Hand-over after the customer visit.

The customer makes surveying instruments and sells complete mapping kits from a catalogue to survey firms and to forestry and road departments. They want an electric fixed-wing survey drone that takes off and lands vertically and maps with a laser scanner. The users are two people with a van on a field track, with no runway. Plan for 120 aircraft a year.

What it must do:
- Carry up to 2 kg of sensors.
- Scan for 2 hours at 75 km/h after take-off, with landing still in hand. The data sheet will say 37 V and 400 W in scanning flight.
- Weigh no more than 15 kg ready to fly, and span no more than 3.6 m.
- Come apart for the van, with no piece longer than 1.7 m.
- Stand 4 g in gusts and pull-ups.
- Take off and land in a 10 m/s wind, and work in drizzle.
- Let the crew change batteries and scanner without tools.
- Survive a hard landing with damage that is cheap to put right. Their present aircraft breaks its wing.

What it must take:
- Their scanner, 1.1 kg, 12 V, 18 W. It has an eight-sided housing, 118 mm across flats and 66 mm long, with four M3 threads on 28 x 46 mm in one flat. A round head in front is 94 mm across and 80 mm long. The head spins about a level axis along the flight line and must see the ground to both sides.
- Their mapping camera, 66 x 52 mm, looking straight down, on four M3 threads 38 mm apart in a square.

Cost: the bare airframe, without drives, electronics, batteries and sensors, should cost them under €3,000, with no more than €30,000 of tooling in all.

# The design

**Hover and cruise want different machines**

Two hours at 400 W is 800 Wh, so the cruise has to be efficient. Take-off needs more than 147 N of lift at the 15 kg limit. A tilting rotor would serve both, but it puts a loaded, powered hinge in the path of every landing. A tail-sitter needs no hinge, but it stands a 3 m wing up in a 10 m/s wind. I keep the jobs apart: four fixed lift rotors on booms, and one propeller at the nose for cruise. The price is four motors that fly as dead weight.

A tail would add a long body and another piece for the van, so I choose a flying wing with two elevons and two fins. It spans 3,200 mm and has about 1.0 m² of area. I measure x along the span, y aft and z up from the middle of the four rotors.

The lift propellers are 432 mm across, four discs of 0.586 m² together. At 147 N they need 147^1.5 / √(2 × 1.225 × 0.586) = 1,490 W ideally, or about 2.5 kW at 60% efficiency. Each motor gives 64 N at its 1.2 N m peak. With the centre of gravity 57 mm ahead of the middle, a front rotor carries 147 × (465 + 57) / 930 / 2 = 41 N. That takes 1.2 × 41/64 = 0.77 N m, against 0.8 rated. There is half as much thrust again for control, but little continuous torque to spare.

The rotors stand 480 mm from the centreline. With a 456 mm nose propeller, that leaves at least 36 mm between the discs. A boom is a 37 mm laminate tube with a 1 mm wall. At the mouth of its root the lever is 166 mm, so 64 N gives 10.6 N m over 991 mm³, or 11 MPa. A screw hole in the front booms, 6 mm further in, raises that to about three times as much at its edge.

For cruise I take a lift-to-drag ratio of 12, and 265 N/m² × 4 × 0.03 m × 0.008 m × 1.1 = 0.3 N more for the last 30 mm of the legs. That makes (132 N / 12 + 0.3 N) × 20.8 m/s = 235 W, about 364 W through motor and propeller, and 399 W with scanner, camera and radios. At about 5,000 rpm the nose motor gives roughly 0.6 N m of its rated 1.3. At 75 km/h an elevon at full throw asks about 265 N/m² × 0.038 m² × 0.05 m × 0.4 = 0.2 N m at its hinge. Through a 17 mm servo arm and a 15 mm horn that is 0.23 N m, against 0.5 rated.

**Energy on both sides, sensors in the middle**

One large battery would take the middle of the wing, where the scanner belongs. Four 18.5 V, 12.5 Ah packs lie two on each side instead. Each pair in series gives 37 V, and together they hold 925 Wh. The scanner sits between them near the centre of gravity, so taking it out moves the balance by only about 2 mm. Its head hangs about two thirds below the belly to see sideways. On its legs the aircraft keeps about 75 mm of air under the scanner.

The three large hatches are held by four turn buttons each, worked by hand. To hold the payload hatch at 4 g by themselves, the buttons' springs would have to press about twice as hard, and the buttons would be as much stiffer to turn. So the springs stay at 33 N, and after 0.5 mm of lift a button meets the head of its screw. A pack slides forward onto a ledge and a strap holds up its tail, so the battery hatch carries no pack. The camera sits in a drawer that goes forward through the front spar.

A nose blade pointing down would reach the ground. The controller therefore parks one blade upright for take-off and landing, by a magnet on the shaft. On legs 30 mm shorter the two lower blades would still clear flat ground by only about 15 mm, too little for a field track. With front legs of 160 mm and rear legs of 173 mm they clear it by about 45 mm.

**A wing that comes off**

The wings part at x = 327. Each carries a carbon joiner, 19.75 mm across, that goes 230 mm into a sleeve through the centre section. At 15 kg and 4 g the outer wing lifts about 189 N at 0.52 m from the joint. That is 98 N m, or 175 MPa in the joiner.

The joiner ends at x = 572, where a 14 x 12 mm carbon tube bonded in its bore takes over. Out there 131 N acts at 0.45 m. Less the panel's own weight that leaves about 50 N m, and over 124 mm³ it makes 400 MPa. This is the most highly stressed place in the wing. A swept plywood spar with an 8 x 1 mm carbon strip on each edge shares the load and goes on where the tube ends.

Two aluminium pins at each joint take torsion. A nylon M4 screw crosses each pin and holds the wing on. If a hard landing pulls a wing outward, the screws shear and it leaves, so the repair is two screws a side. Metal screws would pass that load to the ribs. Each fin is trapped in the joint, on the nose of the rear pin's block and a dowel, and slides off once the wing is away. A blind-mate connector joins power and signals as the wing slides home.

**What €3,000 buys**

Laid-up glass and carbon shells would be lighter and stiffer. But 720 shells a year laid by hand would eat the airframe price. I form the skins from 0.9 mm polycarbonate, about 1.8 kg in all, and let a frame of laser-cut plywood hold their shape. Ribs and spars slot together, which saves jigs, and glue faces stay free of varnish.

Hatches, frames, boom roots and wing tips follow the wing's double curve and differ from each other. At 120 sets a mould for each makes no sense, so they are sintered from nylon powder. Closed moulds go only where numbers or material ask for them: the 1,440 turn buttons and the rubber feet. Motor seats, pins and leg posts are turned aluminium, since they carry threads and fits. Fins and elevons are foam between 0.3 mm laminate faces, to keep the tail light.

**Power, leads and access**

All five motors at their limit draw about 228 A. Each string carries half of that through a 125 A fuse, and one plug on top cuts every drive. Both lift controllers of a side lie in the front boom, where their weight helps the balance, each on an aluminium saddle that soaks up its heat in hover. Leads run through holes in ribs and spars. The boards hang under a tray with their sockets toward a belly panel.

Frames are bonded into the lower centre skin first, then the plywood frame with its sleeve and sockets, then the harness, then the upper skin. Each wing is built the same way. Arms push into their roots and are pinned by the leg posts, so one M6 screw and the post free a boom. Propellers go on near the end, and the main plug last.

**Against the note**

- 2 kg of sensors: not shown yet. With hatch and plate they weigh about 2.15 kg, which at 4 g pulls with 84 N, or 21 N on each button. A button's spring alone gives way at 33 × 6.5 / 18.5 = 12 N, a little above 2 g. From there the screw's head helps, and at 4 g it takes (21 × 18.5 − 33 × 6.5) / 11.45 = 15 N. The hatch then hangs up to 0.8 mm lower, and the button's peg rises 0.2 mm in a detent 0.3 mm deep, so as drawn the button can't turn. But the 0.1 mm left is less than sintered nylon's usual scatter, so peg and detent must get deeper.
- Scanner and camera: met. Both bolt to the given threads, and the 12 V supply has 36 W for their 22 W and 1 W of lights; the scanner sees to both sides and the camera looks straight down.
- 2 hours at 75 km/h and 400 W: to be tested with their scanner and camera; missed by estimate with 2 kg of sensors. The estimate of 399 W has nothing to spare. With 2 kg of sensors it becomes (138 / 12 + 0.3) × 20.8 × 364 / 235 + 35 = 415 W, or 830 Wh. That misses by 30 Wh, so for this load the packs must grow. 800 Wh plus 80 Wh for take-off and landing leaves 45 Wh of 925. The 80 Wh is under two minutes of hover at 15 kg. So that it never drops on flat packs, the autopilot breaks off the scan while they still hold the way home and 40 + 45 = 85 Wh, for a landing and a reserve. With 40 Wh for take-off that leaves 925 − 40 − 85 = 800 Wh, so the 2 hours fit only if the scan ends over the landing place. Each kilometre home takes 400 / 75 = 5.3 Wh more. If a measured landing takes more than 40 Wh, that limit goes up. If the limit or the way home cuts into the 2 hours, the packs must grow, within the 15 − 14.1 = 0.9 kg left, and so must their trays and hatches, which have no room to spare.
- 37 V: met, 2 × 18.5 V.
- 15 kg: to be weighed on the first aircraft. It is about 13.5 kg by estimate with scanner and camera, and 14.1 kg with 2 kg of sensors, only 6% under the limit.
- Span of 3.6 m: met, 3.2 m.
- Pieces of 1.7 m: met. A wing with its joiner is 1.50 m long.
- 4 g: to be tested by proof load, above all at the joiner's tip and at the payload hatch with 2 kg aboard. Between the joiners' inner ends, at x = ±97, the sleeve alone would see 98 N m / 331 mm³, about 300 MPa, too much for common phenolic laminate. The plywood spars' share must be worked out first; if they fall short, the main spar needs carbon strips too.
- 10 m/s wind: to be tested. Yaw in hover comes only from rotor torque, about (1.2 − 0.77) × 4 = 1.7 N m, so the crew must set off and land into the wind.
- Drizzle: to be tested. The top seams are sealed, except at the wing joints, and the belly drains.
- No tools for batteries and scanner: met for the batteries. For the scanner each one must keep its own hatch, since it is screwed to it. Whether that will do is still to be asked of the customer.
- Hard landing: to be tested. The screws let go only when a wing is pulled outward; a straight drop loads the legs, boom roots and joiners instead. Which gives first must be worked out; if it isn't a leg, the legs must be made weaker.
- Cost: not costed. Formed skins, laser-cut frames and only two kinds of moulded part serve it, but the €3,000 and the €30,000 of tooling both need quotes before release.

One more weak spot is mine. The static margin is only about 4% of the mean chord, so every new payload needs a balance check.

Three tests hold up its release: the wings at 4 g, the payload hatch at 4 g with 2 kg aboard, and a landing begun with 85 Wh in the packs. If any of them failed in use, a scanner or the whole aircraft could come down on someone.

design.py (build123d, millimetres) builds the pieces and their assembly, and ends with product, the parts list, where each made piece names the folder of its shop programs. Its other words: bodies: what moves as one, the first standing still; joins: how the copies of a body hold; joints: a tree, each at 0 in the pose drawn; stops: copies that meet at the end of a range; loops: pins that close a linkage; cables: drawn only; order: each copy with the way it comes from, and how far; show: about six seconds of the product at work; carries: the load of its use; yearly: how many are made in a year; spec: the ratings, loads, sizes and flows of such a product; drives: what moves each axis; tools: tool points with their payload; balances: it walks, flies, swims or balances. Part 1 of 4:

FILE: design.py
"""Electric flying wing with four lift rotors, a nose propeller and a laser scanner.

Aircraft frame: x along the span (port is +x), y aft, z up, zero amid the four rotors at the height of the front booms.
"""
import math
from bisect import bisect
from functools import cache

from build123d import *


# ---------------------------------------------------------------- wing
# Stations: x, leading edge y, trailing edge y, leading edge z, trailing edge z, thickness.
STATIONS = [(0, -268, 322, 20, -28, 81), (160, -260, 305, 18, -27, 74), (327, -232, 252, 13, -26, 60), (480, -194, 192, 7, -25, 47),
            (620, -152, 149, 1, -23, 35), (760, -110, 144, -5, -22, 29), (1000, -36, 194, -15, -27, 25), (1250, 41, 245, -25, -32, 22),
            (1380, 85, 272, -31, -35, 19), (1500, 147, 297, -37, -37, 15), (1600, 206, 303, -42, -41, 10)]
HALF_SPAN = STATIONS[-1][0]
CAMBER, REFLEX = 0.015, 0.85  # of the chord; the mean line turns up again behind REFLEX
SKIN = 0.9
LAMINATE = 0.3
BOND = 0.15  # glue line
JOINT_X, TIP_X = 327, 1502  # where the outer wings part, and where their tips begin
SEAM = 0.7  # round hatches and panels
RIB, SPAR = 3, 4
RIM = 5  # wood left round a lightening hole

# ---------------------------------------------------------------- centre structure
FRONT_SPAR_Y, MAIN_SPAR_Y, REAR_SPAR_Y = -192, 19.5, 224  # front faces
BAY_RIB_X, TAIL_RIB_X = 130, 190
RIB_NOSE = 6  # from the leading edge to the ribs
ROOT_PLATE_X = JOINT_X - 0.1 - RIB
CENTRE_RIB_X = ROOT_PLATE_X - 0.1 - SPAR
TENON = 16
JOINER_Y, JOINER_Z, JOINER_D, JOINER_L, JOINER_IN, JOINER_TIP = 36, -12, 20, 475, 230, 2
SLEEVE_D, SLEEVE_MOUTH = 22, 0.6
PIN_D, PIN_L, PIN_SEAT, PIN_FLANGE, PIN_SCREW = 8, 22, 12, 16, 15  # the shear screw crosses at PIN_SCREW from the joint face
PIN_FLOAT = 0.5  # glue behind pins and blocks, which takes up the plywood's scatter
FRONT_PIN, REAR_PIN, FIN_DOWEL = (-203, 11.5), (104, -13), (185, -20)  # y, z
PLUG_AT, PLUG_SIZE = (69, -7), (32, 15)  # wing connector: y, z; length, height
BLOCK, BLOCK_LOW = (14, 15, 20), 12.5  # pin block; from its bore to the screw's head
SHELF_Z, SHELF_Y, SWITCH_X = 8, 56, 70

# ---------------------------------------------------------------- fins
FIN_Y, FIN_CORE = 88, 2
FIN_FRONT = [(FIN_Y, 12), (140, 78), (197, 139), (252, 189), (310, 217), (352, 223), (373, 214), (372, 198)]

# ---------------------------------------------------------------- belly: x0, x1, y0, y1
BATTERY_BAY, PAYLOAD_BAY = (160, 307, -167, 5), (-98, 98, -167, 5)
AVIONICS_BAY, HARNESS_BAY, SERVICE_BAY = (-160, 160, 80, 215), (170, 305, 30, 83), (232, 292, 100, 202)
LAP, LEDGE, FLANGE, COAMING = 4.5, 9, 2, 2.4  # a frame's overlap with the skin, its ledge under the panel, its thicknesses
HATCH_LEDGE = 3
BUTTON_XS, BUTTON_OFF, BUTTON_D, BUTTON_H, BUTTON_THROW, BUTTON_SWING = (79, 178, 287), 8, 18, 4, 7, 120
BOSS_D, BOSS_H, BOSS_BACK, BOSS_PROUD = 11.6, 5.6, 0.8, 0.4
PEG_R, PEG_D, PEG_H, DETENT = 4.1, 2, 1.2, 0.3  # a peg under each button runs in a groove, and drops in at both its ends
BUTTON_FLOOR, WAVE_D, WAVE_BORE, WAVE_T, SHOULDER_D = 1.1, 8, 5, 1.7, 4  # a spring under the screw's head presses the button down with 33 N
BUTTON_HEAD_D, BUTTON_LIFT = 9.9, 0.5  # after this lift the screw's head stops the button, while a loaded hatch still leaves its peg in the detent
PAD_D, PAD_AT = 6, 12  # where a button bears on its hatch
AVIONICS_SCREWS = [(x, y) for x in (-153, -52, 52, 153) for y in (85, 210)]
HARNESS_SCREWS = [(x, y) for x in (175, 300) for y in (52, 78)]
SERVICE_SCREWS = [(x, y) for x in (237, 287) for y in (105, 197)]

# ---------------------------------------------------------------- batteries
# The wing's neutral point lies at y = -42. Packs, camera, radios and lift controllers lie forward, and the tail's pieces are light:
# the centre of gravity is at -61, or -57 with the leads, which is a static margin of 4% of the mean chord.
PACK, PACK_PLAY, PACK_SLIDE = (69, 152, 43), 0.4, 24  # a pack goes up through the hatch, then forward onto a ledge
PACK_TAB = (24, 10, 3)
TRAY_WALL, TRAY_RAIL, TRAY_SILL, TRAY_FOOT, TRAY_TONGUE = 1.2, 2, 12, 15, 3
PACK_PLANE = Plane(((BATTERY_BAY[0] + BATTERY_BAY[1]) / 2, -110.3, -13), (1, 0, 0), Vector(0, 0, 1).rotate(Axis.X, -4.6))
PACK_PITCH = PACK[0] + TRAY_WALL + 2 * PACK_PLAY
PACK_SOCKET, SOCKET_X, SOCKET_Z, SOCKET_GRIP = (24, 12, 20), 52, 6, 8  # in the main spar, on either side of the bay's middle
EAR, EAR_T = 7, 2  # mounting ears of bought units
PACK_STRAP, PACK_STRAP_Y, STRAP_ROOM = (20, 1.5), 63, 3.6  # width and thickness; room for two layers over the hatch's ribs
FUSE, FUSE_POLE = (62, 18, 20), 15

# ---------------------------------------------------------------- scanner
SCAN_Z, SCAN_D, SCAN_FLATS = -43, 94, 118
SCAN_CAP_Y, SCAN_COLLAR_Y, SCAN_WINDOW_Y, SCAN_BASE_Y, SCAN_BOX_Y, SCAN_END_Y = -152, -136, -124, -80, -72, -6
STRAP_Y, STRAP_W, STRAP_T, STRAP_FOOT = -39, 12, 1.2, 15
PLATE_Z, PLATE_T = SCAN_Z + SCAN_FLATS / 2, 2
PAYLOAD_POSTS = [(x, y) for x in (-82, 82) for y in (-125, -15)]
SCAN_SCREWS = [(x, y) for x in (-14, 14) for y in (-62, -16)]
SOCKET_OUT, SCAN_PLUG = SCAN_FLATS / 2 + 7, (10, 30)  # from the scanner's axis to its socket; the plug's diameter and length
SCAN_SOCKET = (-SOCKET_OUT / math.sqrt(2), -64, SCAN_Z + SOCKET_OUT / math.sqrt(2))  # on an upper flat, inside the bay; it looks forward, along the head
STRAP_SCREW_X = SCAN_FLATS / 2 + STRAP_T + 9
DAMPER_D, DAMPER_H = 10, 10

# ---------------------------------------------------------------- avionics
TRAY_Z, TRAY_T, TRAY_Y, TRAY_SIZE = 1, 2, 127, (294, 70)  # the boards hang under it, with their sockets toward the belly panel
TRAY_SCREWS = [(x, y) for x in (-141, 141) for y in (100, 134)]
POWER_AT, PILOT_AT = (-16, 128), (106, 126)
POWER_SIZE, PILOT_SIZE, BOARD_T, BOARD_R, BOARD_INSET = (168, 64), (54, 54), 1.6, 3, 4
TERMINAL_Y = -24
POWER_TERMINALS = {"port drives": (-67, -53), "port string": (-25, -39), "starboard string": (-11, 11), "cruise drive": (39, 25), "starboard drives": (67, 53)}  # x of plus and minus
POWER_PLUGS = {"autopilot": (-66, 27), "port wing": (-46, 27), "starboard wing": (38, 27), "payload": (60, 27)}  # on the board
PILOT_PLUGS = {"starboard wing": (-11.5, -22), "cruise drive": (0, -22), "port wing": (11.5, -22), "arming": (-22, -12), "power": (-22, 0), "camera": (-22, 12),
               "modem": (-12, 22), "satellite": (0, 22), "beacon": (12, 22), "programmer": (22, 12), "air data": (22, 0.5), "compass": (22, -11)}
STANDOFF_H = 10
CAMERA_AT, CAMERA_Z, CAMERA_BODY, CAMERA_MOUNT, CAMERA_LENS, CAMERA_HOLES = (-84, -215), 2.5, (66, 52, 22), (48, 48, 10), (36, 7), 38  # in the nose, on a cradle
CRADLE_T, CRADLE_SCREWS = 2, [(CAMERA_AT[0] + x, z) for x in (-39, 39) for z in (4, 30)]
RADIOS = {"Radio modem": (60, 11), "Satellite receiver": (66, 10), "Recovery beacon": (56, 14)}  # length, height
RADIO_W, RECEIVER_AT, RIB_RADIOS = 32, (82, 19), {"Radio modem": (-136, 14), "Recovery beacon": (-62, 10)}  # x, z on the front spar; y, z on the port bay rib
PROBE_AT, PROBE_MAST, PROBE_Z, PROBE_L = (262, 120), 8, 75, 70  # pitot-static probe, on top and clear of all five propellers

# ---------------------------------------------------------------- booms and legs
BOOM_X, ROTOR_Y, REAR_Z = 480, 465, -26
TUBE_D, TUBE_WALL, ROOT_D = 37, 1, 39.6
FRONT_MOUTH, FRONT_SEAT, FRONT_FADE = -299, -140, -104
REAR_MOUTH, REAR_SEAT, REAR_TIP = 305, 125, 42
ROOT_W = 42.7  # over the cheeks that are bonded to the boom ribs
FRONT_LEG_Y, REAR_LEG_Y, FRONT_SOLE, REAR_SOLE = -222, 240, -164, -203
LEG_D, POST_D, POST_PAD, POST_FLANGE, POST_BORE = 8, 10, 20.5, 2.5, 22
FOOT_D, FOOT_H, FOOT_SOLE, FOOT_R = 18, 10, 3, 2
WHIP_Y, WHIP_Z, WHIP_L = 224, 28, 92
JACK, JACK_THREAD, COAX_WAY, COAX_Z = 7, 6.35, 2.4, 20.1  # SMA, 1/4-36; its lead runs in a groove over the boom tube

# ---------------------------------------------------------------- lift drives
ELBOW_L, ELBOW_TOP, ELBOW_SPIGOT, ELBOW_SCREW_X = 30, 6, 24, 15.5
LIMITER_D, LIMITER_L, LIMITER_FLANGE, LIMITER_T = 5, 4, 7.5, 1  # a metal sleeve takes the elbow screw's preload
SEAT_D, SEAT_FLOOR, SEAT_H, SEAT_SPIGOT = 44, 4, 8.5, 2
LIFT_D, LIFT_H, LIFT_HOLES, LIFT_BASE_D = 46, 30, 25, 36
LIFT_STACK, LIFT_SKIRT = 18, 9
LIFT_Z, LIFT_BOSS = ELBOW_TOP + SEAT_FLOOR, 1
PROP_Z = LIFT_H + LIFT_BOSS
LIFT_PROP_R, LIFT_PITCH, LIFT_HUB_H, PROP_HOLES, PROP_ANGLE = 216, 150, 6, 12, 42.5  # 17 x 6 inch
LIFT_BLADE = [(6, 19, 5.2, 0), (25, 21, 4.6, 1), (45, 32, 4, 5), (70, 38, 3.6, 7), (105, 33, 3, 5), (145, 25, 2.4, 3), (185, 17, 1.8, 1), (207, 11, 1.3, 0), (LIFT_PROP_R, 5, 0.8, 0)]
ESC, SADDLE_W, SADDLE_H = (26, 62, 12), 24, 6  # a saddle soaks up the controller's heat in hover, and passes it to the tube in cruise
FRONT_ESC, REAR_ESC = 172, 286  # from the front motor's axis: for the balance, both controllers of a side lie in its front boom

# ---------------------------------------------------------------- nose drive
NOSE_Z, NOSE_D, NOSE_ROOT_D = 17, 52, 54
NOSE_MOUTH, MOUNT_L, MOUNT_SPIGOT, MOUNT_SPIGOT_D, MOUNT_FLOOR, MOUNT_EYE = -297, 16, 14, 48, 4, 12
CRUISE_H, CRUISE_HOLES, DRIVER_L, CRUISE_SHAFT = 61, 30, 13, 6
YOKE_H, YOKE_D, YOKE_R, YOKE_ARM, BLADE_ROOT, BLADE_PIVOT, DRIVE_PIN_R = 13, 22, 29, 14, 8, 25, 7
NOSE_PROP_R, NOSE_PITCH, NOSE_ANGLE = 228, 280, 92  # 18 x 11 inch
BLADE_FOLD = 76  # until a blade lies by the motor, on the rim of its bell
MAGNET_D, MAGNET_H = 6, 2  # on the shaft's tail; by it the controller parks the propeller with one blade upright
NOSE_BLADE = [(35, 7.4, 7.4, 0), (43, 16, 6, -1), (52, 31, 5, -1), (80, 38, 4.6, 1), (115, 35, 4, 1), (155, 28, 3.2, -1), (195, 19, 2.2, -1), (218, 11, 1.5, 1), (NOSE_PROP_R, 4, 0.8, 4)]

# ---------------------------------------------------------------- outer wing structure
BOOM_RIB_XS = (BOOM_X - ROOT_W / 2 - BOND - RIB, BOOM_X + ROOT_W / 2 + BOND)
JOINER_RIB_X, ELEVON_RIB_X, OUTER_RIB_XS = 560, 754, (915, 1066, 1160, 1330)
SKIN_RIB_XS = (657, 835, 990, 1245)  # they halve the bays, so that the shells keep their section
WING_SPAR = ((BOOM_RIB_XS[1] + RIB + 0.6, -116), (1380, 107))  # middle line in plan
SPAR_CAP = (8, 1)  # carbon strip on both edges of that spar: 90 MPa at 4 g where the spar tube ends
NOSE_SPAR = ((BOOM_RIB_XS[1] + RIB + 0.6, -180), (1370, 87))  # it backs the shells' seam and closes the torsion box
SPAR_TUBE, SPAR_TUBE_D = (440, 925), 14
LEAD_AHEAD, LEAD_WAY = 18, 6  # the leads run ahead of the rear spar
ROOT_WEB_Y = -60
TIP_PLUG = 14

# ---------------------------------------------------------------- elevons
HINGE_ENDS = ((760, 87), (1500, 251))  # in plan
HINGE_PLACES, HINGE_NOTCH, HINGE_SHANK = (40, 350, 690), 7, 3  # along the hinge
COVE, COVE_LIP = 8.5, 5  # from the hinge to the rear spar and to the skins' edges
ELEVON_WEDGE, ELEVON_DROOP = 6.6, 2.3  # degrees from the middle plane to each face, and from level to that plane
CORE_SHORT, FACE_BOND = 8, 0.1  # the foam ends ahead of the trailing edge, where the two faces are bonded together
LINK_X, HORN_T, HORN_ARM, HORN_TANG = 1133, 3, 15, (9, 23)
SERVO_AT, SERVO, SERVO_ARM, SERVO_THROW, SERVO_SHAFT_Y, SERVO_EARS = (1125, 83, -22), (35, 30, 10), 17, 21, 7, 37
SERVO_BAY, COVER_T = (1083, 1143, 61, 119), 0.8
COVER_SCREWS = [(x, y) for x in (-26, 26) for y in (-25, 25)]
BALL_D, BALL_W, LINK_L = 5, 6, 17

# On its feet the wing's chord is level and the booms dip forward.
DIP = math.atan2(FRONT_SOLE - REAR_SOLE, REAR_LEG_Y - FRONT_LEG_Y)
STANCE = Pos(0, 0, (FOOT_D / 2 - FOOT_R - REAR_LEG_Y) * math.sin(DIP) - (REAR_SOLE + FOOT_R) * math.cos(DIP) + FOOT_R) * Rot(math.degrees(DIP), 0, 0)

UP, DOWN = 1, -1
PORT, STARBOARD = 1, -1
ON = (Align.CENTER, Align.CENTER, Align.MIN)
UNDER = (Align.CENTER, Align.CENTER, Align.MAX)
CUT = Mode.SUBTRACT


# ================================================================ the wing's surface
def steps(a, b, n):
    return [a + (b - a) * k / n for k in range(n + 1)]


@cache
def station(x):
    """Edges and thickness at x, on smooth curves through the stations."""
    x, rows = abs(x), STATIONS
    k = min(bisect([r[0] for r in rows], x) - 1, len(rows) - 2)

    def rate(i, j):
        near = [(rows[m + 1][j] - rows[m][j]) / (rows[m + 1][0] - rows[m][0]) for m in (i - 1, i) if m < len(rows) - 1]
        return sum(near) / len(near) if i else 0

    h = rows[k + 1][0] - rows[k][0]
    t = (x - rows[k][0]) / h
    return [(1 + 2 * t) * (1 - t) ** 2 * rows[k][j] + t * (1 - t) ** 2 * h * rate(k, j)
            + t * t * (3 - 2 * t) * rows[k + 1][j] + t * t * (t - 1) * h * rate(k + 1, j) for j in range(1, 6)]


def airfoil(s):
    """Half thickness of a NACA four-digit section of thickness 1, at s squared of the chord."""
    return 5 * (0.2969 * s - 0.126 * s ** 2 - 0.3516 * s ** 4 + 0.2843 * s ** 6 - 0.1036 * s ** 8)


def inner(x, s, side):
    """The point of a skin's inner face at s squared of the chord."""
    front, back, z_front, z_back, thick = station(x)
    chord, u = back - front - SKIN, s * s
    mean = z_front + (z_back - z_front) * u + 8.5 * CAMBER * chord * u * (1 - u) * (REFLEX - u)
    return Vector(x, front + SKIN + chord * u, mean + side * (airfoil(s) * (thick - 2 * SKIN - BOND) + BOND / 2))


def normal(x, s, side):
    spanwise = inner(x + 0.5, s, side) - inner(x - 0.5, s, side)
    return spanwise.cross(inner(x, s + 1e-4, side) - inner(x, s - 1e-4, side)).normalized() * side


def outer(x, s, side, depth):
    n = normal(x, s, side)
    return inner(x, s, side) + Vector(0, n.Y, n.Z) * (depth / (1 - n.X ** 2))


def chord_root(x, y):
    front, back = station(x)[:2]
    return math.sqrt(min(max((y - front - SKIN) / (back - front - SKIN), 1e-6), 1))


def height(x, y, side, depth=0.0):
    """z of the face that lies depth outside a skin's inner face."""
    s = chord_root(x, y)
    return inner(x, s, side).Z + (depth / normal(x, s, side).Z if depth else 0)


def on_belly(x, y, depth=SKIN):
    """A place on the lower skin; its z points out."""
    n = normal(x, chord_root(x, y), DOWN)
    return Plane((x, y, height(x, y, DOWN, depth)), Vector(0, 1, 0).cross(n), n).location


def trimmed_nose(x, side):
    """Where a skin's outer face meets the land that trimming leaves on its leading edge."""
    low, high, edge = 0, 0.2, inner(x, 0, side).Z
    for _ in range(20):
        s = (low + high) / 2
        low, high = (s, high) if side * (outer(x, s, side, SKIN).Z - edge) < SKIN else (low, s)
    return low


CHORDWISE = steps(0, 1, 20)
CENTRE_XS = steps(0.3 - JOINT_X, JOINT_X - 0.3, 16)
WING_XS = steps(JOINT_X + 0.2, TIP_X, 40)


def skin_section(x, side):
    room = [inner(x, s, side) for s in CHORDWISE]
    face = [outer(x, s, side, SKIN) for s in steps(trimmed_nose(x, side), 1, len(CHORDWISE) - 1)]
    face[-1] = Vector(x, room[-1].Y, face[-1].Z)
    corner = Vector(x, face[0].Y, room[0].Z)
    return Wire([Edge.make_spline(room, parameters=CHORDWISE), Edge.make_line(room[-1], face[-1]), Edge.make_spline(face[::-1], parameters=CHORDWISE),
                 Edge.make_line(face[0], corner), Edge.make_line(corner, room[0])])


def shell(xs, side):
    return Solid.make_loft([skin_section(x, side) for x in xs])


def lining(x, reach, n):
    """The section that lies a glue line inside both skins, from the leading edge to reach squared of the chord."""
    upper, lower = ([outer(x, s, side, -BOND) for s in steps(0, reach, n)] for side in (UP, DOWN))
    points = [*upper[:0:-1], (upper[0] + lower[0]) / 2, *lower[1:]]
    return Wire([Edge.make_spline(points, parameters=steps(0, 1, 2 * n)), Edge.make_line(points[-1], points[0])])


def layer(box, low, high, side=DOWN):
    """A patch that follows a skin, between two depths outside its inner face."""
    wires, ys = [], steps(box[2], box[3], 8)
    for x in steps(box[0], box[1], 6):
        a, b = ([Vector(x, y, height(x, y, side, d)) for y in ys] for d in (low, high))
        wires.append(Wire([Edge.make_spline(a, parameters=steps(0, 1, 8)), Edge.make_line(a[-1], b[-1]), Edge.make_spline(b[::-1], parameters=steps(0, 1, 8)), Edge.make_line(b[0], a[0])]))
    return Solid.make_loft(wires)


def grown(box, by, lengthwise=None):
    along = by if lengthwise is None else lengthwise
    return box[0] - by, box[1] + by, box[2] - along, box[3] + along


def other_side(box):
    return -box[1], -box[0], box[2], box[3]


def patch(box, radius=0):
    """The plan of a box, as a face."""
    with BuildSketch(mode=Mode.PRIVATE) as plan:
        with Locations(((box[0] + box[1]) / 2, (box[2] + box[3]) / 2)):
            RectangleRounded(box[1] - box[0], box[3] - box[2], radius) if radius else Rectangle(box[1] - box[0], box[3] - box[2])
    return plan.sketch.face()


def boom_opening(x, z, radius, side, edge, reach):
    """The plan of the notch where a round root, radius(y), passes through a skin; it is open toward y = edge."""
    play, widest, points = 0.6, radius(edge), []
    for angle in (-80, -62, -42, -21, 0, 21, 42, 62, 80):
        d = (widest + play) * math.sin(math.radians(angle))

        def clear(y):
            return min(math.hypot(d, height(x + d, y, side, depth) - z) for depth in (0, SKIN)) - radius(y) - play

        front, back = station(x + d)[:2]
        ys = [y for y in steps(reach, min(max(edge, front + 2), back), 240)]
        end = next((k for k, y in enumerate(ys) if clear(y) < 0), None)
        y = min(ys, key=clear) if end is None else ys[max(end - 1, 0)]
        points.append((x + (math.copysign(widest + play, d) if abs(angle) == 80 else d), y))
    with BuildSketch(mode=Mode.PRIVATE) as plan:
        with BuildLine():
            Spline(points)
            Polyline(points[-1], (points[-1][0], edge), (points[0][0], edge), points[0])
        make_face()
    return plan.sketch.face()


def front_root_radius(y):
    return ROOT_D / 2 - 4.5 * max((y - FRONT_SEAT) / (FRONT_FADE - FRONT_SEAT), 0) ** 2


def rear_root_radius(y):
    return 2 + (ROOT_D / 2 - 2) * (1 - min(max((REAR_SEAT - 5 - y) / (REAR_SEAT - 5 - REAR_TIP), 0), 1) ** 2) - 3 * max(REAR_TIP - y, 0)


def mean_point(x, y):
    return Vector(x, y, (height(x, y, UP) + height(x, y, DOWN)) / 2)


HINGE_ROOT, HINGE_TIP = (mean_point(*end) for end in HINGE_ENDS)
HINGE_AXIS = (HINGE_TIP - HINGE_ROOT).normalized()
HINGE_AFT = Vector(0, 0, 1).cross(HINGE_AXIS).normalized()
HINGE = Plane(HINGE_ROOT, HINGE_AXIS, HINGE_AXIS.cross(HINGE_AFT))
ELEVON = Plane(HINGE.location * Rot(-ELEVON_DROOP, 0, 0))


def hinge_at(x, ahead=0.0):
    """The point at x of a line that runs ahead of the hinge."""
    start = HINGE_ROOT - HINGE_AFT * ahead
    return start + HINGE_AXIS * ((x - start.X) / HINGE_AXIS.X)


def buttons(box):
    """Pivots of the turn buttons round a hatch."""
    return [(s * x, y) for x in BUTTON_XS for s in (1, -1) if box[0] < s * x < box[1] for y in (box[2] - BUTTON_OFF, box[3] + BUTTON_OFF)]


def board_holes(size, at=(0, 0)):
    """At the corners, and amid the long sides of a long board."""
    return [(at[0] + i * (size[0] / 2 - BOARD_INSET), at[1] + j * (size[1] / 2 - BOARD_INSET)) for i in ((-1, 0, 1) if size[0] > 100 else (-1, 1)) for j in (-1, 1)]


def button_seat(x, y):
    """Its z points out of the belly and its y toward the hatch."""
    return on_belly(x, y, SKIN + BOSS_PROUD) * Rot(0, 0, 180 * (y > 0))


def ears(length, at=(0, 0)):
    return [(at[0] + k * (length + EAR) / 2, at[1]) for k in (-1, 1)]


HATCHES = (BATTERY_BAY, PAYLOAD_BAY, other_side(BATTERY_BAY))
SHEAR_SCREWS = [(hand * (JOINT_X - PIN_SCREW), y, z - BLOCK_LOW) for hand in (PORT, STARBOARD) for y, z in (FRONT_PIN, REAR_PIN)]
SOCKET_XS = [hand * (PACK_PLANE.origin.X + k * SOCKET_X) for hand in (PORT, STARBOARD) for k in (-1, 1)]
PANEL_HOLE, LENS_HOLE, INSERT_D, PILOT_D = 2.7, 24, 4, 1.7


def mirrored(part):
    with BuildPart() as other:
        add(part)
        mirror(about=Plane.YZ, mode=Mode.REPLACE)
    return other.part


# ================================================================ skins
@cache
def centre_cutouts(side):
    with BuildSketch(mode=Mode.PRIVATE) as plan:
        add(boom_opening(0, NOSE_Z, lambda y: NOSE_ROOT_D / 2, side, NOSE_MOUTH, FRONT_SPAR_Y))
        fin_slot = (ROOT_PLATE_X - 0.2, JOINT_X + 10, FIN_Y - 2, 300)
        add([patch(fin_slot, 1.6), patch(other_side(fin_slot), 1.6)])
        if side == UP:
            with Locations((SWITCH_X, SHELF_Y)):
                RectangleRounded(MAIN_PLUG[0] + 3, MAIN_PLUG[1] + 3, 2)  # main plug
            with Locations((-SWITCH_X, SHELF_Y)):
                Circle(7)  # arming switch
            with Locations(PROBE_AT):
                Circle(PROBE_MAST / 2 + 0.5)
        else:
            add([patch(box, 1.6) for box in (*HATCHES, AVIONICS_BAY, HARNESS_BAY, other_side(HARNESS_BAY), SERVICE_BAY)])
            with Locations([tuple((button_seat(*p) * Pos(0, -BOSS_BACK, -1)).position)[:2] for box in HATCHES for p in buttons(box)]):
                Circle(BOSS_D / 2 + 0.4)
            with Locations([p[:2] for p in SHEAR_SCREWS]):
                Circle(4.5)
            with Locations(CAMERA_AT):
                Circle(LENS_HOLE / 2)
    return plan.sketch


@cache
def wing_cutouts(side):
    with BuildSketch(mode=Mode.PRIVATE) as plan:
        add(boom_opening(BOOM_X, 0, front_root_radius, side, FRONT_MOUTH, FRONT_FADE + 2))
        add(boom_opening(BOOM_X, REAR_Z, rear_root_radius, side, REAR_MOUTH, REAR_TIP - 5))
        a, b = hinge_at(ELEVON_RIB_X + RIB + 0.5, COVE_LIP), hinge_at(TIP_X + 10, COVE_LIP)
        Polygon((a.X, a.Y), (b.X, b.Y), (b.X, 350), (a.X, 350), align=None)
        if side == DOWN:
            add(patch(SERVO_BAY, 3))
    return plan.sketch


def skin(xs, side, cutouts):
    with BuildPart() as part:
        add(shell(xs, side))
        extrude(cutouts, 100, dir=(0, 0, 1), both=True, mode=CUT)
    return part.part


def make_centre_upper_skin():
    return skin(CENTRE_XS, UP, centre_cutouts(UP))


def make_centre_lower_skin():
    return skin(CENTRE_XS, DOWN, centre_cutouts(DOWN))


@cache
def make_port_upper_skin():
    return skin(WING_XS, UP, wing_cutouts(UP))


@cache
def make_port_lower_skin():
    return skin(WING_XS, DOWN, wing_cutouts(DOWN))


def make_starboard_upper_skin():
    return mirrored(make_port_upper_skin())


def make_starboard_lower_skin():
    return mirrored(make_port_lower_skin())


@cache
def make_port_nose_strip():
    """Both skins register on it and are bonded to it, 12 wide, on either side of their seam"""
    with BuildPart() as strip:
        add(Solid.make_loft([lining(x, chord_root(x, station(x)[0] + RIB_NOSE - 0.3), 4) for x in steps(NOSE_ROOT_D / 2 + 2, JOINT_X - 0.5, 8)]))
    return strip.part


def make_starboard_nose_strip():
    return mirrored(make_port_nose_strip())


def panel(box, screws):
    with BuildPart() as part:
        add(layer(grown(box, -SEAM), 0, SKIN))
        with Locations([on_belly(*p) for p in screws]):
            Cylinder(PANEL_HOLE / 2, 6, mode=CUT)
    return part.part


def make_avionics_panel():
    return panel(AVIONICS_BAY, AVIONICS_SCREWS)


def make_port_harness_panel():
    return panel(HARNESS_BAY, HARNESS_SCREWS)


def make_starboard_harness_panel():
    return mirrored(make_port_harness_panel())


def make_service_panel():
    return panel(SERVICE_BAY, SERVICE_SCREWS)


# ================================================================ ribs and spars: flat in X and Y, thickness along Z
def room(points):
    """Lowest and highest z that stay a glue line inside the skins at all of these points."""
    return max(height(x, y, DOWN, -BOND) for x, y in points), min(height(x, y, UP, -BOND) for x, y in points)


def web(places, limits):
    """The face between the skins: limits(u) gives its lower and upper edge at each place u."""
    edges = [limits(u) for u in places]
    low, high = ([(u, e[k]) for u, e in zip(places, edges)] for k in (0, 1))
    with BuildSketch(mode=Mode.PRIVATE) as face:
        with BuildLine():
            Spline(low)
            Line(low[-1], high[-1])
            Spline(high[::-1])
            Line(high[0], low[0])
        make_face()
    return face.sketch.face()


def lightening(spans, limits, rim=RIM):
    """Round-ended openings, each as high as the web allows between its two ends."""
    with BuildSketch(mode=Mode.PRIVATE) as holes:
        for a, b in spans:
            (a0, a1), (b0, b1) = limits(a), limits(b)
            d = min(round(min(a1 - a0, b1 - b0) - 2 * rim), b - a - 2)
            slope = math.degrees(math.atan2((b0 + b1 - a0 - a1) / 2, b - a))
            with Locations(((a + b) / 2, (a0 + a1 + b0 + b1) / 4)):
                SlotOverall(b - a, d, rotation=slope)
    return holes.sketch


def rib(x, thick, openings, y0=None, y1=None, slots=(), holes=(), windows=(), rim=RIM):
    """slots: y and width of spars that cross from below. holes: y, z, diameter. windows: y, z, length, height."""
    def limits(y):
        return room([(x, y), (x + thick, y)])

    front, back = station(x + thick)[0], min(station(x)[1], station(x + thick)[1])
    y0, y1 = y0 or front + RIB_NOSE, y1 or back - 20
    places = [front + r * r for r in steps(math.sqrt(y0 - front), math.sqrt(y1 - front), 18)]
    with BuildPart() as part:
        with BuildSketch():
            add(web(places, limits))
            if openings:
                add(lightening(openings, limits, rim), mode=CUT)
            for y, width in slots:
                with Locations((y, sum(limits(y)) / 2 + 0.1)):
                    Rectangle(width, 60, align=(Align.CENTER, Align.MAX), mode=CUT)
            for y, z, d in holes:
                with Locations((y, z)):
                    Circle(d / 2, mode=CUT)
            for y, z, length, high in windows:
                with Locations((y, z)):
                    Rectangle(length, high, mode=CUT)
        extrude(amount=thick)
    return part.part


def rib_place(x, thick, hand):
    return Plane.YZ.offset(x if hand == PORT else -x - thick).location


def spar_room(a, b, width, u):
    """The room between the skins over this width, at u along the line from a to b in plan."""
    along = (Vector(*b) - Vector(*a)).normalized()
    return room([(a[0] + along.X * u - along.Y * v, a[1] + along.Y * u + along.X * v) for v in (-width / 2, width / 2)])


def spar(a, b, thick, openings=(), slots=(), holes=(), tenon_z=None, windows=(), rim=RIM, capped=False):
    """From a to b in plan, about its middle line. slots: x of the middle of each rib that crosses from above."""
    run = Vector(*b) - Vector(*a)
    along = run.normalized()
    width, inset = (SPAR_CAP[0], SPAR_CAP[1] + BOND) if capped else (thick, 0)

    def limits(u):
        low, high = spar_room(a, b, width, u)
        return low + inset, high - inset

    with BuildPart() as part:
        with BuildSketch():
            add(web(steps(0, run.length, 20), limits))
            if tenon_z is not None:
                with Locations((run.length / 2, tenon_z)):
                    Rectangle(run.length + 2 * SPAR - 0.2, TENON)
            if openings:
                add(lightening(openings, limits, rim), mode=CUT)
            for x in slots:
                u = (x - a[0]) / along.X
                with Locations((u, sum(limits(u)) / 2 - 0.1)):
                    Rectangle((RIB + thick * along.Y) / along.X + 0.2, 60, align=(Align.CENTER, Align.MIN), mode=CUT)
            for u, z, d in holes:
                with Locations((u, z)):
                    Circle(d / 2, mode=CUT)
            for u, z, length, high in windows:
                with Locations((u, z)):
                    Rectangle(length, high, mode=CUT)
        extrude(amount=thick / 2, both=True)
    return part.part


def spar_place(a, b, hand=PORT):
    along = Vector(hand * (b[0] - a[0]), b[1] - a[1]).normalized()
    return Plane((hand * a[0], a[1], 0), along, along.cross(Vector(0, 0, 1))).location


def across(y, thick, half):
    return (-half, y + thick / 2), (half, y + thick / 2)


def both_ways(half, spans):
    return [s for a, b in spans for s in ((half + a, half + b), (half - b, half - a))]


SPAR_HALF = CENTRE_RIB_X - 0.1
FRONT_SPAR, MAIN_SPAR, TAIL_SPAR = across(FRONT_SPAR_Y, SPAR, SPAR_HALF), across(MAIN_SPAR_Y, SPAR, SPAR_HALF), across(REAR_SPAR_Y, RIB, 290)
FRONT_TENON_Z, MAIN_TENON_Z, NOSE_PILOT = 13, 0, 30
MORTISES = [(FRONT_SPAR_Y + SPAR / 2, FRONT_TENON_Z, SPAR + 0.2, TENON + 0.2), (MAIN_SPAR_Y + SPAR / 2, MAIN_TENON_Z, SPAR + 0.2, TENON + 0.2)]
PLUG_WINDOW = (*PLUG_AT, PLUG_SIZE[0] + 0.2, PLUG_SIZE[1] + 0.2)
SLEEVE_HOLE, JOINER_HOLE = (JOINER_Y, JOINER_Z, SLEEVE_D + 0.2), (JOINER_Y, JOINER_Z, JOINER_D)
TUBE_HOLE, FRONT_PIN_HOLE, REAR_PIN_HOLE = (JOINER_Y, JOINER_Z, SPAR_TUBE_D + 0.2), (*FRONT_PIN, PIN_SEAT + 0.2), (*REAR_PIN, PIN_SEAT + 0.2)
DOWEL_D, CORRIDOR, BOOM_LEAD = 4, (113, 14, 20), (69, -13, 12)  # holes for leads: x or y, z, diameter
REAR_SPAR = tuple(tuple(hinge_at(x, COVE + SPAR / 2))[:2] for x in (ELEVON_RIB_X - 10, TIP_X - TIP_PLUG - 2))
ROOT_WEB = ((JOINT_X + SPAR + 0.1, ROOT_WEB_Y), (BOOM_RIB_XS[0] - 0.1, ROOT_WEB_Y))


def crossing(line, x, width=SPAR):
    """Where a swept spar crosses the rib at x, and the width of the slot for it."""
    (x0, y0), (x1, y1) = line
    slope = (y1 - y0) / (x1 - x0)
    return y0 + slope * (x + RIB / 2 - x0), width * math.hypot(1, slope) + RIB * slope + 0.2


def lead_point(x):
    """Where the leads for servo and light cross the rib at x."""
    return mean_point(x + RIB / 2, crossing(REAR_SPAR, x)[0] - LEAD_AHEAD)


def rib_hole(point, d):
    return point.Y, point.Z, d + 0.2


WING_SPAR_L = math.dist(*WING_SPAR)
INNER_LEAD = mean_point(SKIN_RIB_XS[0] + RIB / 2, 58)  # the leads pass this rib behind the spar tube


def make_front_spar():
    low, high = CAMERA_Z - CAMERA_LENS[1], CAMERA_Z + CAMERA_MOUNT[2] + CAMERA_BODY[2]
    pilots = [(SPAR_HALF + x, z, PILOT_D) for x, z in CRADLE_SCREWS + ears(RADIOS["Satellite receiver"][0], RECEIVER_AT)]
    return spar(*FRONT_SPAR, SPAR, both_ways(SPAR_HALF, [(145, 215), (228, 295)]), (-BAY_RIB_X, BAY_RIB_X), [(SPAR_HALF, NOSE_Z, NOSE_PILOT + 0.2), *pilots], FRONT_TENON_Z,
                [(SPAR_HALF + CAMERA_AT[0], (low + high) / 2, CAMERA_BODY[0] + 1, high - low + 1)], rim=11)


def make_main_spar():
    leads = [(hand * (PACK_PLANE.origin.X + k * FUSE_POLE), SOCKET_Z, 7) for hand in (1, -1) for k in (1, -1)] + [(hand * CORRIDOR[0], *CORRIDOR[1:]) for hand in (1, -1)]
    pilots = [(*ear, PILOT_D) for x in SOCKET_XS for ear in ears(PACK_SOCKET[0], (x, SOCKET_Z))]
    return spar(*MAIN_SPAR, SPAR, (), (-BAY_RIB_X, BAY_RIB_X), [(SPAR_HALF + x, z, d) for x, z, d in leads + pilots], MAIN_TENON_Z,
                [(SPAR_HALF + x, SOCKET_Z, PACK_SOCKET[0] + 0.2, PACK_SOCKET[1] + 0.2) for x in SOCKET_XS])


def make_tail_spar():
    return spar(*TAIL_SPAR, RIB, both_ways(TAIL_SPAR[1][0], [(10, 80), (95, 170)]))


def make_bay_rib():
    pilots = [(*ear, PILOT_D) for name, at in RIB_RADIOS.items() for ear in ears(RADIOS[name][0], at)]
    return rib(BAY_RIB_X - RIB / 2, RIB, [(-238, -204), (-22, 10)], y1=AVIONICS_BAY[2] - 7, slots=[m[::2] for m in MORTISES],
               holes=[SLEEVE_HOLE, (58, 10, 20), *pilots], rim=10)


def make_tail_rib():
    return rib(TAIL_RIB_X, RIB, [(102, 150), (160, 205)], HARNESS_BAY[3] + 7, REAR_SPAR_Y - 0.1, rim=7)


def make_centre_root_rib():
    return rib(CENTRE_RIB_X, SPAR, [(-165, -90), (-78, 5)], holes=[SLEEVE_HOLE, FRONT_PIN_HOLE, REAR_PIN_HOLE, (*FIN_DOWEL, DOWEL_D + 0.1)], windows=[PLUG_WINDOW, *MORTISES], rim=10)


def make_root_plate():
    return rib(ROOT_PLATE_X, RIB, [(-165, -90), (-78, 5)], y1=FIN_Y - 0.3, holes=[SLEEVE_HOLE, FRONT_PIN_HOLE], windows=[PLUG_WINDOW], rim=10)


def make_wing_root_rib():
    return rib(JOINT_X, SPAR, [(-175, -75), (-45, 10)], holes=[JOINER_HOLE, FRONT_PIN_HOLE, REAR_PIN_HOLE, (*FIN_DOWEL, DOWEL_D + 0.3)], windows=[PLUG_WINDOW], rim=10)


def make_inner_boom_rib():
    return rib(BOOM_RIB_XS[0], RIB, [(-50, 5)], holes=[JOINER_HOLE, BOOM_LEAD, (-82, 4, 18)], rim=10)


def make_outer_boom_rib():
    return rib(BOOM_RIB_XS[1], RIB, [(-85, 5)], holes=[JOINER_HOLE, BOOM_LEAD], rim=10)


def crossing_rib(x, openings, holes, slots=(), y1=None, rim=RIM):
    """It starts behind the nose spar, drops over the wing spar, and is notched for both spar caps."""
    (nose, lap), (y, wide) = crossing(NOSE_SPAR, x, RIB), crossing(WING_SPAR, x, SPAR_CAP[0] + 0.2)
    edges = spar_room(*WING_SPAR, SPAR_CAP[0], math.dist(WING_SPAR[0], (x + RIB / 2, y)))
    notches = [(y, z, wide, 2 * (SPAR_CAP[1] + 2 * BOND)) for z in edges]
    return rib(x, RIB, openings, nose + lap / 2 - 0.05, y1, [crossing(WING_SPAR, x), *slots], holes, notches, rim)


def make_joiner_rib():
    return crossing_rib(JOINER_RIB_X, [(-88, 12), (54, 82)], [JOINER_HOLE])


def make_first_skin_rib():
    return crossing_rib(SKIN_RIB_XS[0], [(-62, -25), (-17, 20)], [TUBE_HOLE, rib_hole(INNER_LEAD, LEAD_WAY)], rim=4)


def make_elevon_rib():
    x = ELEVON_RIB_X
    return crossing_rib(x, [(-40, 20)], [TUBE_HOLE, rib_hole(lead_point(x), LEAD_WAY)], [crossing(REAR_SPAR, x)])


def outer_rib(x):
    front, (back, lap) = round(crossing(WING_SPAR, x)[0]) + 10, crossing(REAR_SPAR, x)
    end, holes = round(back) - LEAD_AHEAD - 8, [rib_hole(lead_point(x), LEAD_WAY)]
    if x < SPAR_TUBE[1]:
        spans, holes = [(front, JOINER_Y - 12), (JOINER_Y + 12, end)], [*holes, TUBE_HOLE]
    else:
        spans = [(front, end)]
    return crossing_rib(x, [(a, b) for a, b in spans if b - a > 15], holes, y1=back - lap / 2 + 0.05, rim=4)


def make_second_skin_rib():
    return outer_rib(SKIN_RIB_XS[1])


def make_third_skin_rib():
    return outer_rib(SKIN_RIB_XS[2])


def make_fourth_skin_rib():
    return outer_rib(SKIN_RIB_XS[3])


def make_middle_rib():
    return outer_rib(OUTER_RIB_XS[0])


def make_inner_servo_rib():
    return outer_rib(OUTER_RIB_XS[1])


def make_outer_servo_rib():
    return outer_rib(OUTER_RIB_XS[2])


def make_tip_rib():
    return outer_rib(OUTER_RIB_XS[3])


CROSSING_RIB_XS = (JOINER_RIB_X, ELEVON_RIB_X, *OUTER_RIB_XS, *SKIN_RIB_XS)


def make_wing_spar():
    return spar(*WING_SPAR, SPAR, slots=[x + RIB / 2 for x in CROSSING_RIB_XS], capped=True)


def spar_cap(side):
    """A straight strip, which follows the spar's edge as it is bonded on."""
    def limits(u):
        z = spar_room(*WING_SPAR, SPAR_CAP[0], u)[side == UP]
        return sorted((z, z - side * SPAR_CAP[1]))

    with BuildPart() as cap:
        extrude(web(steps(1, WING_SPAR_L, 20), limits), SPAR_CAP[0] / 2, both=True)
    return cap.part


def make_upper_spar_cap():
    return spar_cap(UP)


def make_lower_spar_cap():
    return spar_cap(DOWN)


def make_nose_spar():
    return spar(*NOSE_SPAR, RIB)


def make_rear_spar():
    start = Vector(*REAR_SPAR[0])
    along = (Vector(*REAR_SPAR[1]) - start).normalized()
    hinges = [HINGE_ROOT + HINGE_AXIS * u for u in HINGE_PLACES]
    return spar(*REAR_SPAR, SPAR, slots=[ELEVON_RIB_X + RIB / 2], holes=[((p - start).dot(along), p.Z, HINGE_SHANK + 0.1) for p in hinges])


def make_root_web():
    return spar(*ROOT_WEB, RIB, [(15, 55), (68, 108)], rim=10)


def fin_layer(thick):
    back = station(JOINT_X)[1]
    sole = [(y, height(ROOT_PLATE_X, y, DOWN, SKIN)) for y in (back, (back + FIN_Y) / 2, FIN_Y)]
    with BuildPart() as sheet:
        with BuildSketch():
            with BuildLine():
                Spline(FIN_FRONT)
                Line(FIN_FRONT[-1], sole[0])
                ThreePointArc(*sole)
                Line(sole[-1], FIN_FRONT[0])
            make_face()
            for at, d in ((REAR_PIN, PIN_SEAT), (FIN_DOWEL, DOWEL_D)):
                with Locations(at):
                    Circle(d / 2 + 0.1, mode=CUT)
        extrude(amount=thick / 2, both=True)
    return sheet.part


def make_fin_core():
    return fin_layer(FIN_CORE)


def make_fin_face():
    return fin_layer(LAMINATE)


# ================================================================ wing joint
def tube(d, bore, length):
    with BuildPart() as part:
        with BuildSketch():
            Circle(d / 2)
            Circle(bore / 2, mode=CUT)
        extrude(amount=length)
    return part.part


def turned(*profile):
    """Revolves (r, z) points about Z."""
    with BuildPart() as part:
        with BuildSketch(Plane.XZ):
            Polygon(*profile, align=None)
        revolve(axis=Axis.Z)
    return part.part


SLEEVE_L = 2 * (JOINT_X - 0.5)


def make_joiner_sleeve():
    with BuildPart() as sleeve:
        add(tube(SLEEVE_D, JOINER_D, SLEEVE_L))
        chamfer(sleeve.edges().filter_by(GeomType.CIRCLE).group_by(SortBy.RADIUS)[0], SLEEVE_MOUTH)
    return sleeve.part


def make_wing_joiner():
    with BuildPart() as joiner:
        add(tube(JOINER_D - 0.25, SPAR_TUBE_D + 0.1, JOINER_L))
        chamfer(joiner.edges().group_by(Axis.Z)[0].sort_by(SortBy.RADIUS)[-1], JOINER_TIP)
    return joiner.part


def make_spar_tube():
    return tube(SPAR_TUBE_D, SPAR_TUBE_D - 2, SPAR_TUBE[1] - SPAR_TUBE[0])


# Pin and block butt metal on metal at the joint face, z = 0 of both. They are bonded in a jig with the screw in, so no plywood lies between their cross holes.
PIN_BACK, PIN_HOLE, BLOCK_NOSE = SPAR + PIN_FLOAT, 4.3, JOINT_X - CENTRE_RIB_X + PIN_FLOAT
PIN_PROFILE = [(0, -PIN_BACK - 2), (PIN_FLANGE / 2, -PIN_BACK - 2), (PIN_FLANGE / 2, -PIN_BACK), (PIN_SEAT / 2, -PIN_BACK), (PIN_SEAT / 2, 0), (3.97, 0), (3.97, PIN_L - 1),
               (2.97, PIN_L), (0, PIN_L)]


def make_wing_pin():
    with BuildPart() as pin:
        add(turned(*PIN_PROFILE))
        with Locations(Plane.XZ.location * Pos(0, PIN_SCREW)):
            Cylinder(PIN_HOLE / 2, PIN_D, mode=CUT)
    return pin.part


def make_pin_block():
    """Its bore lies along Z; the shear screw enters from -Y and is threaded in both walls."""
    with BuildPart() as block:
        with Locations((0, BLOCK[2] / 2 - BLOCK_LOW, BLOCK_NOSE)):
            Box(BLOCK[1], BLOCK[2], BLOCK[0], align=ON)
        fillet(block.edges().filter_by(Axis.Z), 2)
        Cylinder(PIN_SEAT / 2, BLOCK_NOSE, align=ON)
        with Locations(Plane.XY.reverse()):
            CounterSinkHole(PIN_D / 2 + 0.05, PIN_D / 2 + 0.55, BLOCK_NOSE + BLOCK[0], 90)
        with Locations(Plane.XZ.location * Pos(0, PIN_SCREW)):
            Cylinder(2, 2 * BLOCK_LOW, mode=CUT)  # M4
    return block.part


def make_wing_socket():
    with BuildPart() as socket:
        Box(*PLUG_SIZE, 14, align=ON)
        Box(PLUG_SIZE[0] - 5.6, PLUG_SIZE[1] - 4.6, 6.5, align=ON, mode=CUT)
        with Locations((0, 0, RIB + SPAR + 0.2)):
            Box(PLUG_SIZE[0] + 6, PLUG_SIZE[1] + 4, 1.5, align=ON)
    return socket.part


def make_wing_plug():
    with BuildPart() as plug:
        Box(*PLUG_SIZE, 10, align=UNDER)
        Box(PLUG_SIZE[0] - 6, PLUG_SIZE[1] - 5, 6, align=ON)
        chamfer(plug.edges().group_by(Axis.Z)[-1], 0.8)
        with Locations((0, 0, -SPAR - 0.05)):
            Box(PLUG_SIZE[0] + 6, PLUG_SIZE[1] + 4, 1.5, align=UNDER)
    return plug.part


# ================================================================ belly frames and hatches
FRAME_LOW = -0.1


def opening(box, radius=2):
    return Solid.extrude(Pos(0, 0, -80) * patch(box, radius), (0, 0, 160))

def frame(box, screws, coaming):
    """A flange bonded inside the skin, stiffened by a coaming round its opening."""
    with BuildPart() as part:
        add(layer(grown(box, LAP), FRAME_LOW - FLANGE, FRAME_LOW))
        add(layer(grown(box, COAMING - LEDGE), -coaming, -1) & opening(grown(box, COAMING - LEDGE - 0.2), 5 + COAMING))
        add(opening(grown(box, -LEDGE), 5), mode=CUT)
        with Locations([on_belly(x, y, -1) for x, y in screws]):
            Cylinder(3.2, 6.5, align=UNDER)
            Cylinder(PILOT_D / 2, 20, mode=CUT)
    return part.part


def make_avionics_frame():
    with BuildPart() as part:
        add(frame(AVIONICS_BAY, AVIONICS_SCREWS, 12))
        add(layer((AVIONICS_BAY[0] + 14, AVIONICS_BAY[1] - 14, AVIONICS_BAY[2], AVIONICS_BAY[2] + 14), -14, -8), mode=CUT)  # low in front, where the leads come in
        for x, y in TRAY_SCREWS:
            wall, foot = math.copysign(AVIONICS_BAY[1] - 3, x), height(AVIONICS_BAY[1], y, DOWN, -1.2)
            with Locations((wall, y, foot)):
                Box(6, 10, TRAY_Z + TRAY_T + 6 - foot, align=ON)
            with Locations(((x + wall) / 2 - math.copysign(2.5, x), y, TRAY_Z + TRAY_T)):
                Box(abs(wall - x) + 5, 10, 6, align=ON)
            with Locations((x, y, TRAY_Z)):
                Cylinder(INSERT_D / 2, 20, mode=CUT)
    return part.part


def make_port_harness_frame():
    with BuildPart() as part:
        add(frame(HARNESS_BAY, HARNESS_SCREWS, 10))
        with Locations(Plane.YZ * Pos(JOINER_Y, JOINER_Z)):
            Cylinder(SLEEVE_D / 2 + 0.5, 2 * JOINT_X, mode=CUT)
    return part.part


def make_starboard_harness_frame():
    return mirrored(make_port_harness_frame())


COMPASS = on_belly((SERVICE_BAY[0] + SERVICE_BAY[1]) / 2, 178, -7.4)  # 110 from the nearest motor lead
PROBE_FOOT, PROBE_BRIDGE = -10, 15


def make_service_frame():
    with BuildPart() as part:
        add(frame(SERVICE_BAY, SERVICE_SCREWS, 9))
        with Locations(COMPASS):
            Box(SERVICE_BAY[1] - SERVICE_BAY[0] - 2 * LEDGE + 2, 18, 1.4, align=UNDER)  # bridge for the magnetometer
        with Locations((*PROBE_AT, PROBE_FOOT)):  # bridge and socket for the probe
            Box(SERVICE_BAY[1] - SERVICE_BAY[0] - 2 * LEDGE + 2 * COAMING + 2, PROBE_BRIDGE, 4, align=ON)
            with GridLocations(SERVICE_BAY[1] - SERVICE_BAY[0] - 2 * LEDGE + COAMING + 1.2, 0, 2, 1):
                Box(COAMING + 0.8, PROBE_BRIDGE, PROBE_FOOT - height(*PROBE_AT, DOWN, -1.2), align=UNDER)
            Cylinder(PROBE_MAST / 2 + 3, 30, align=ON)
            Cylinder(PROBE_MAST / 2 - 1, 30, align=ON, mode=CUT)
        with Locations((*PROBE_AT, PROBE_FOOT + 2)):
            Cylinder(PROBE_MAST / 2 + 0.1, 30, align=ON, mode=CUT)
        add(layer((PROBE_AT[0] - 10, PROBE_AT[0] + 10, PROBE_AT[1] - 10, PROBE_AT[1] + 10), -BOND, 30, UP), mode=CUT)
    return part.part


PEG_SHUT = -90 - BUTTON_SWING / 2  # the groove lies on the side away from the hatch


def hatch_frame(box, walls, rooms=()):
    """A flange bonded inside the skin, with a boss for each turn button."""
    plan, seats = (box[0] - LAP, box[1] + LAP, FRONT_SPAR_Y + SPAR + BOND, MAIN_SPAR_Y - BOND), [button_seat(*p) for p in buttons(box)]
    with BuildPart() as groove:
        with BuildSketch(Plane.XZ.rotated((0, 0, PEG_SHUT))):
            with Locations((PEG_R, 0)):
                Rectangle(PEG_D + 0.2, 2 * (PEG_H - DETENT))
        revolve(axis=Axis.Z, revolution_arc=BUTTON_SWING)
    with BuildPart() as part:
        add(layer(plan, FRAME_LOW - FLANGE, FRAME_LOW))
        add(opening(grown(box, -HATCH_LEDGE), 1), mode=CUT)
        add(walls)
        with Locations(seats), Locations((0, -BOSS_BACK)):
            Cylinder(BOSS_D / 2, BOSS_H, align=UNDER)
        add([opening((plan[0] - 5, plan[1] + 5, plan[3], plan[3] + 10), 0), *rooms], mode=CUT)
        with Locations(seats):
            add(groove.part, mode=CUT)
            Cylinder(INSERT_D / 2, 4.4, align=UNDER, mode=CUT)
            with PolarLocations(PEG_R, 2, PEG_SHUT, BUTTON_SWING, endpoint=True):
                Cylinder(PEG_D / 2 + 0.04, PEG_H + 0.1, align=UNDER, mode=CUT)
    return part.part


def hatch_plate(box):
    """It lies on the frame's ledge, and its pads lie under the buttons."""
    with BuildPart() as plate:
        add(layer(grown(box, -SEAM), FRAME_LOW + 0.03, SKIN + 0.03))
        with Locations([button_seat(*p) * Pos(0, PAD_AT) for p in buttons(box)]):
            Cone(PAD_D / 2, PAD_D / 2 - 1, 1, align=UNDER)
    return plate.part


def make_payload_frame():
    return hatch_frame(PAYLOAD_BAY, layer(grown(PAYLOAD_BAY, COAMING - HATCH_LEDGE), -11, -1) - opening(grown(PAYLOAD_BAY, 0.2 - HATCH_LEDGE), 1))  # with a coaming


PACK_ROOF, PACK_END, PACKS_W = PACK[2] + 0.05, PACK[1] / 2 + PACK_PLAY, PACK_PITCH + PACK[0]
FROM = (Align.CENTER, Align.MIN, Align.MIN)


@cache
def make_port_battery_tray():
    """The packs' noses rest on a ledge and a strap holds their tails up against the roof, so that the hatch carries none of their weight.
    The strap's loop is slipped over the roof's open end, from the room for hand and plugs behind the packs."""
    wide, front, back = PACKS_W + 2 * PACK_PLAY, FRONT_SPAR_Y + SPAR + BOND, MAIN_SPAR_Y - BOND
    outer, strap_bay, foot = wide + 2 * TRAY_WALL + 0.6, PACKS_W + 2 * PACK_STRAP[1] + 1, PACK_PLANE.offset(-TRAY_FOOT)
    tongue, tail = PACK_STRAP_Y - PACK_STRAP[0] / 2 - 1, (back - PACK_PLANE.origin.Y) - TRAY_RAIL
    with BuildPart() as walls:
        with Locations(foot):
            Box(outer, 2 * (PACK_END + TRAY_WALL), TRAY_FOOT + PACK_ROOF + TRAY_WALL, align=ON)
            with Locations((0, -PACK[1])):
                Box(outer, PACK[1], TRAY_FOOT + TRAY_SILL, align=FROM)
            with Locations((0, tongue - 16)):  # rails take the load round the strap to the main spar
                Box(strap_bay + 2 * TRAY_RAIL, PACK[1], TRAY_FOOT + TRAY_SILL, align=FROM)
            with Locations((0, tongue)):
                Box(strap_bay, tail - tongue, 80, align=FROM, mode=CUT)
            with Locations((0, PACK_SLIDE - PACK_END - 1)):  # mouth
                Box(wide + 0.4, PACK[1], TRAY_FOOT + 0.5, align=FROM, mode=CUT)
        with Locations(PACK_PLANE.offset(PACK_ROOF)):
            with Locations((0, tongue - 16)):
                Box(PACKS_W, PACK_END + 16 - tongue, TRAY_TONGUE, align=FROM)
            with Locations((0, PACK_END - 2)):  # a lip keeps the strap on
                Box(PACKS_W, 2, TRAY_TONGUE + 2, align=FROM)
            with Locations((0, -16)), GridLocations(PACK_PITCH, 50, 2, 2):
                Box(PACK[0] - 14, 36, 10, mode=CUT)
        with BuildSketch(Plane(PACK_PLANE.location * Plane.YZ.location)):
            with Locations((-16, PACK_ROOF / 2 + 4)), GridLocations(50, 0, 2, 1):
                RectangleRounded(36, PACK_ROOF - 20, 6)
        extrude(amount=wide, both=True, mode=CUT)
        with Locations((PACK_PLANE.origin.X, (front + back) / 2)):
            Box(2 * outer, back - front, 200, mode=Mode.INTERSECT)
        add(layer(grown(BATTERY_BAY, 10, 25), -1, 30), mode=CUT)
    with BuildPart() as pockets:
        with Locations(PACK_PLANE.offset(-0.05)), GridLocations(PACK_PITCH, 0, 2, 1):
            Box(PACK[0] + 2 * PACK_PLAY, 2 * PACK_END + 0.02, PACK_ROOF + 0.05, align=ON)
    return hatch_frame(BATTERY_BAY, walls.part, pockets.solids())


def make_starboard_battery_tray():
    return mirrored(make_port_battery_tray())


@cache
def make_port_battery_hatch():
    """Its stop stands behind the packs: it shuts only when they are home, and then keeps them on their ledge."""
    start, end = PACK_SLIDE - PACK_END + 4, PACK_END + 30
    with BuildPart() as ribs:
        with Locations(PACK_PLANE.offset(-STRAP_ROOM)):
            with Locations((0, (start + end) / 2)), GridLocations(PACK_PITCH / 2, 0, 4, 1):
                Box(2, end - start, 14, align=UNDER)
            with GridLocations(0, 56, 1, 2):
                Box(2 * PACK[0] - 6, 2, 14, align=UNDER)
            with Locations((0, PACK_END + 2, STRAP_ROOM + 6)):
                Box(2 * PACK[0] - 6, 3, 24, align=UNDER)
        add(layer(BATTERY_BAY, 0.4, 30), mode=CUT)
    with BuildPart() as hatch:
        add(hatch_plate(BATTERY_BAY))
        add(ribs.part)
    return hatch.part


def make_starboard_battery_hatch():
    return mirrored(make_port_battery_hatch())


def make_battery_strap():
    """Closed round both packs and the roof over them; its ends overlap below."""
    high, thick = PACK_ROOF + TRAY_TONGUE, PACK_STRAP[1]
    with BuildPart() as strap:
        with BuildSketch(Plane.XZ):
            with Locations((0, high / 2)):
                RectangleRounded(PACKS_W + 2 * thick, high + 2 * thick, thick)
                Rectangle(PACKS_W, high, mode=CUT)
            with Locations((0, -1.5 * thick)):
                Rectangle(70, thick)
        extrude(amount=PACK_STRAP[0] / 2, both=True)
    return strap.part


def make_string_fuse():
    """A bolt-down fuse in its holder; the cover comes off downward."""
    with BuildPart() as holder:
        Box(*FUSE, align=(Align.CENTER, Align.MAX, Align.CENTER))
        chamfer(holder.edges().group_by(Axis.Z)[0], 2)
    return holder.part


def make_battery_pack():
    with BuildPart() as pack:
        Box(*PACK, align=ON)
        fillet(pack.edges(), 2)
        with Locations((0, PACK[1] / 2, 9)):
            Box(*PACK_TAB, align=FROM)  # pull tab
    return pack.part
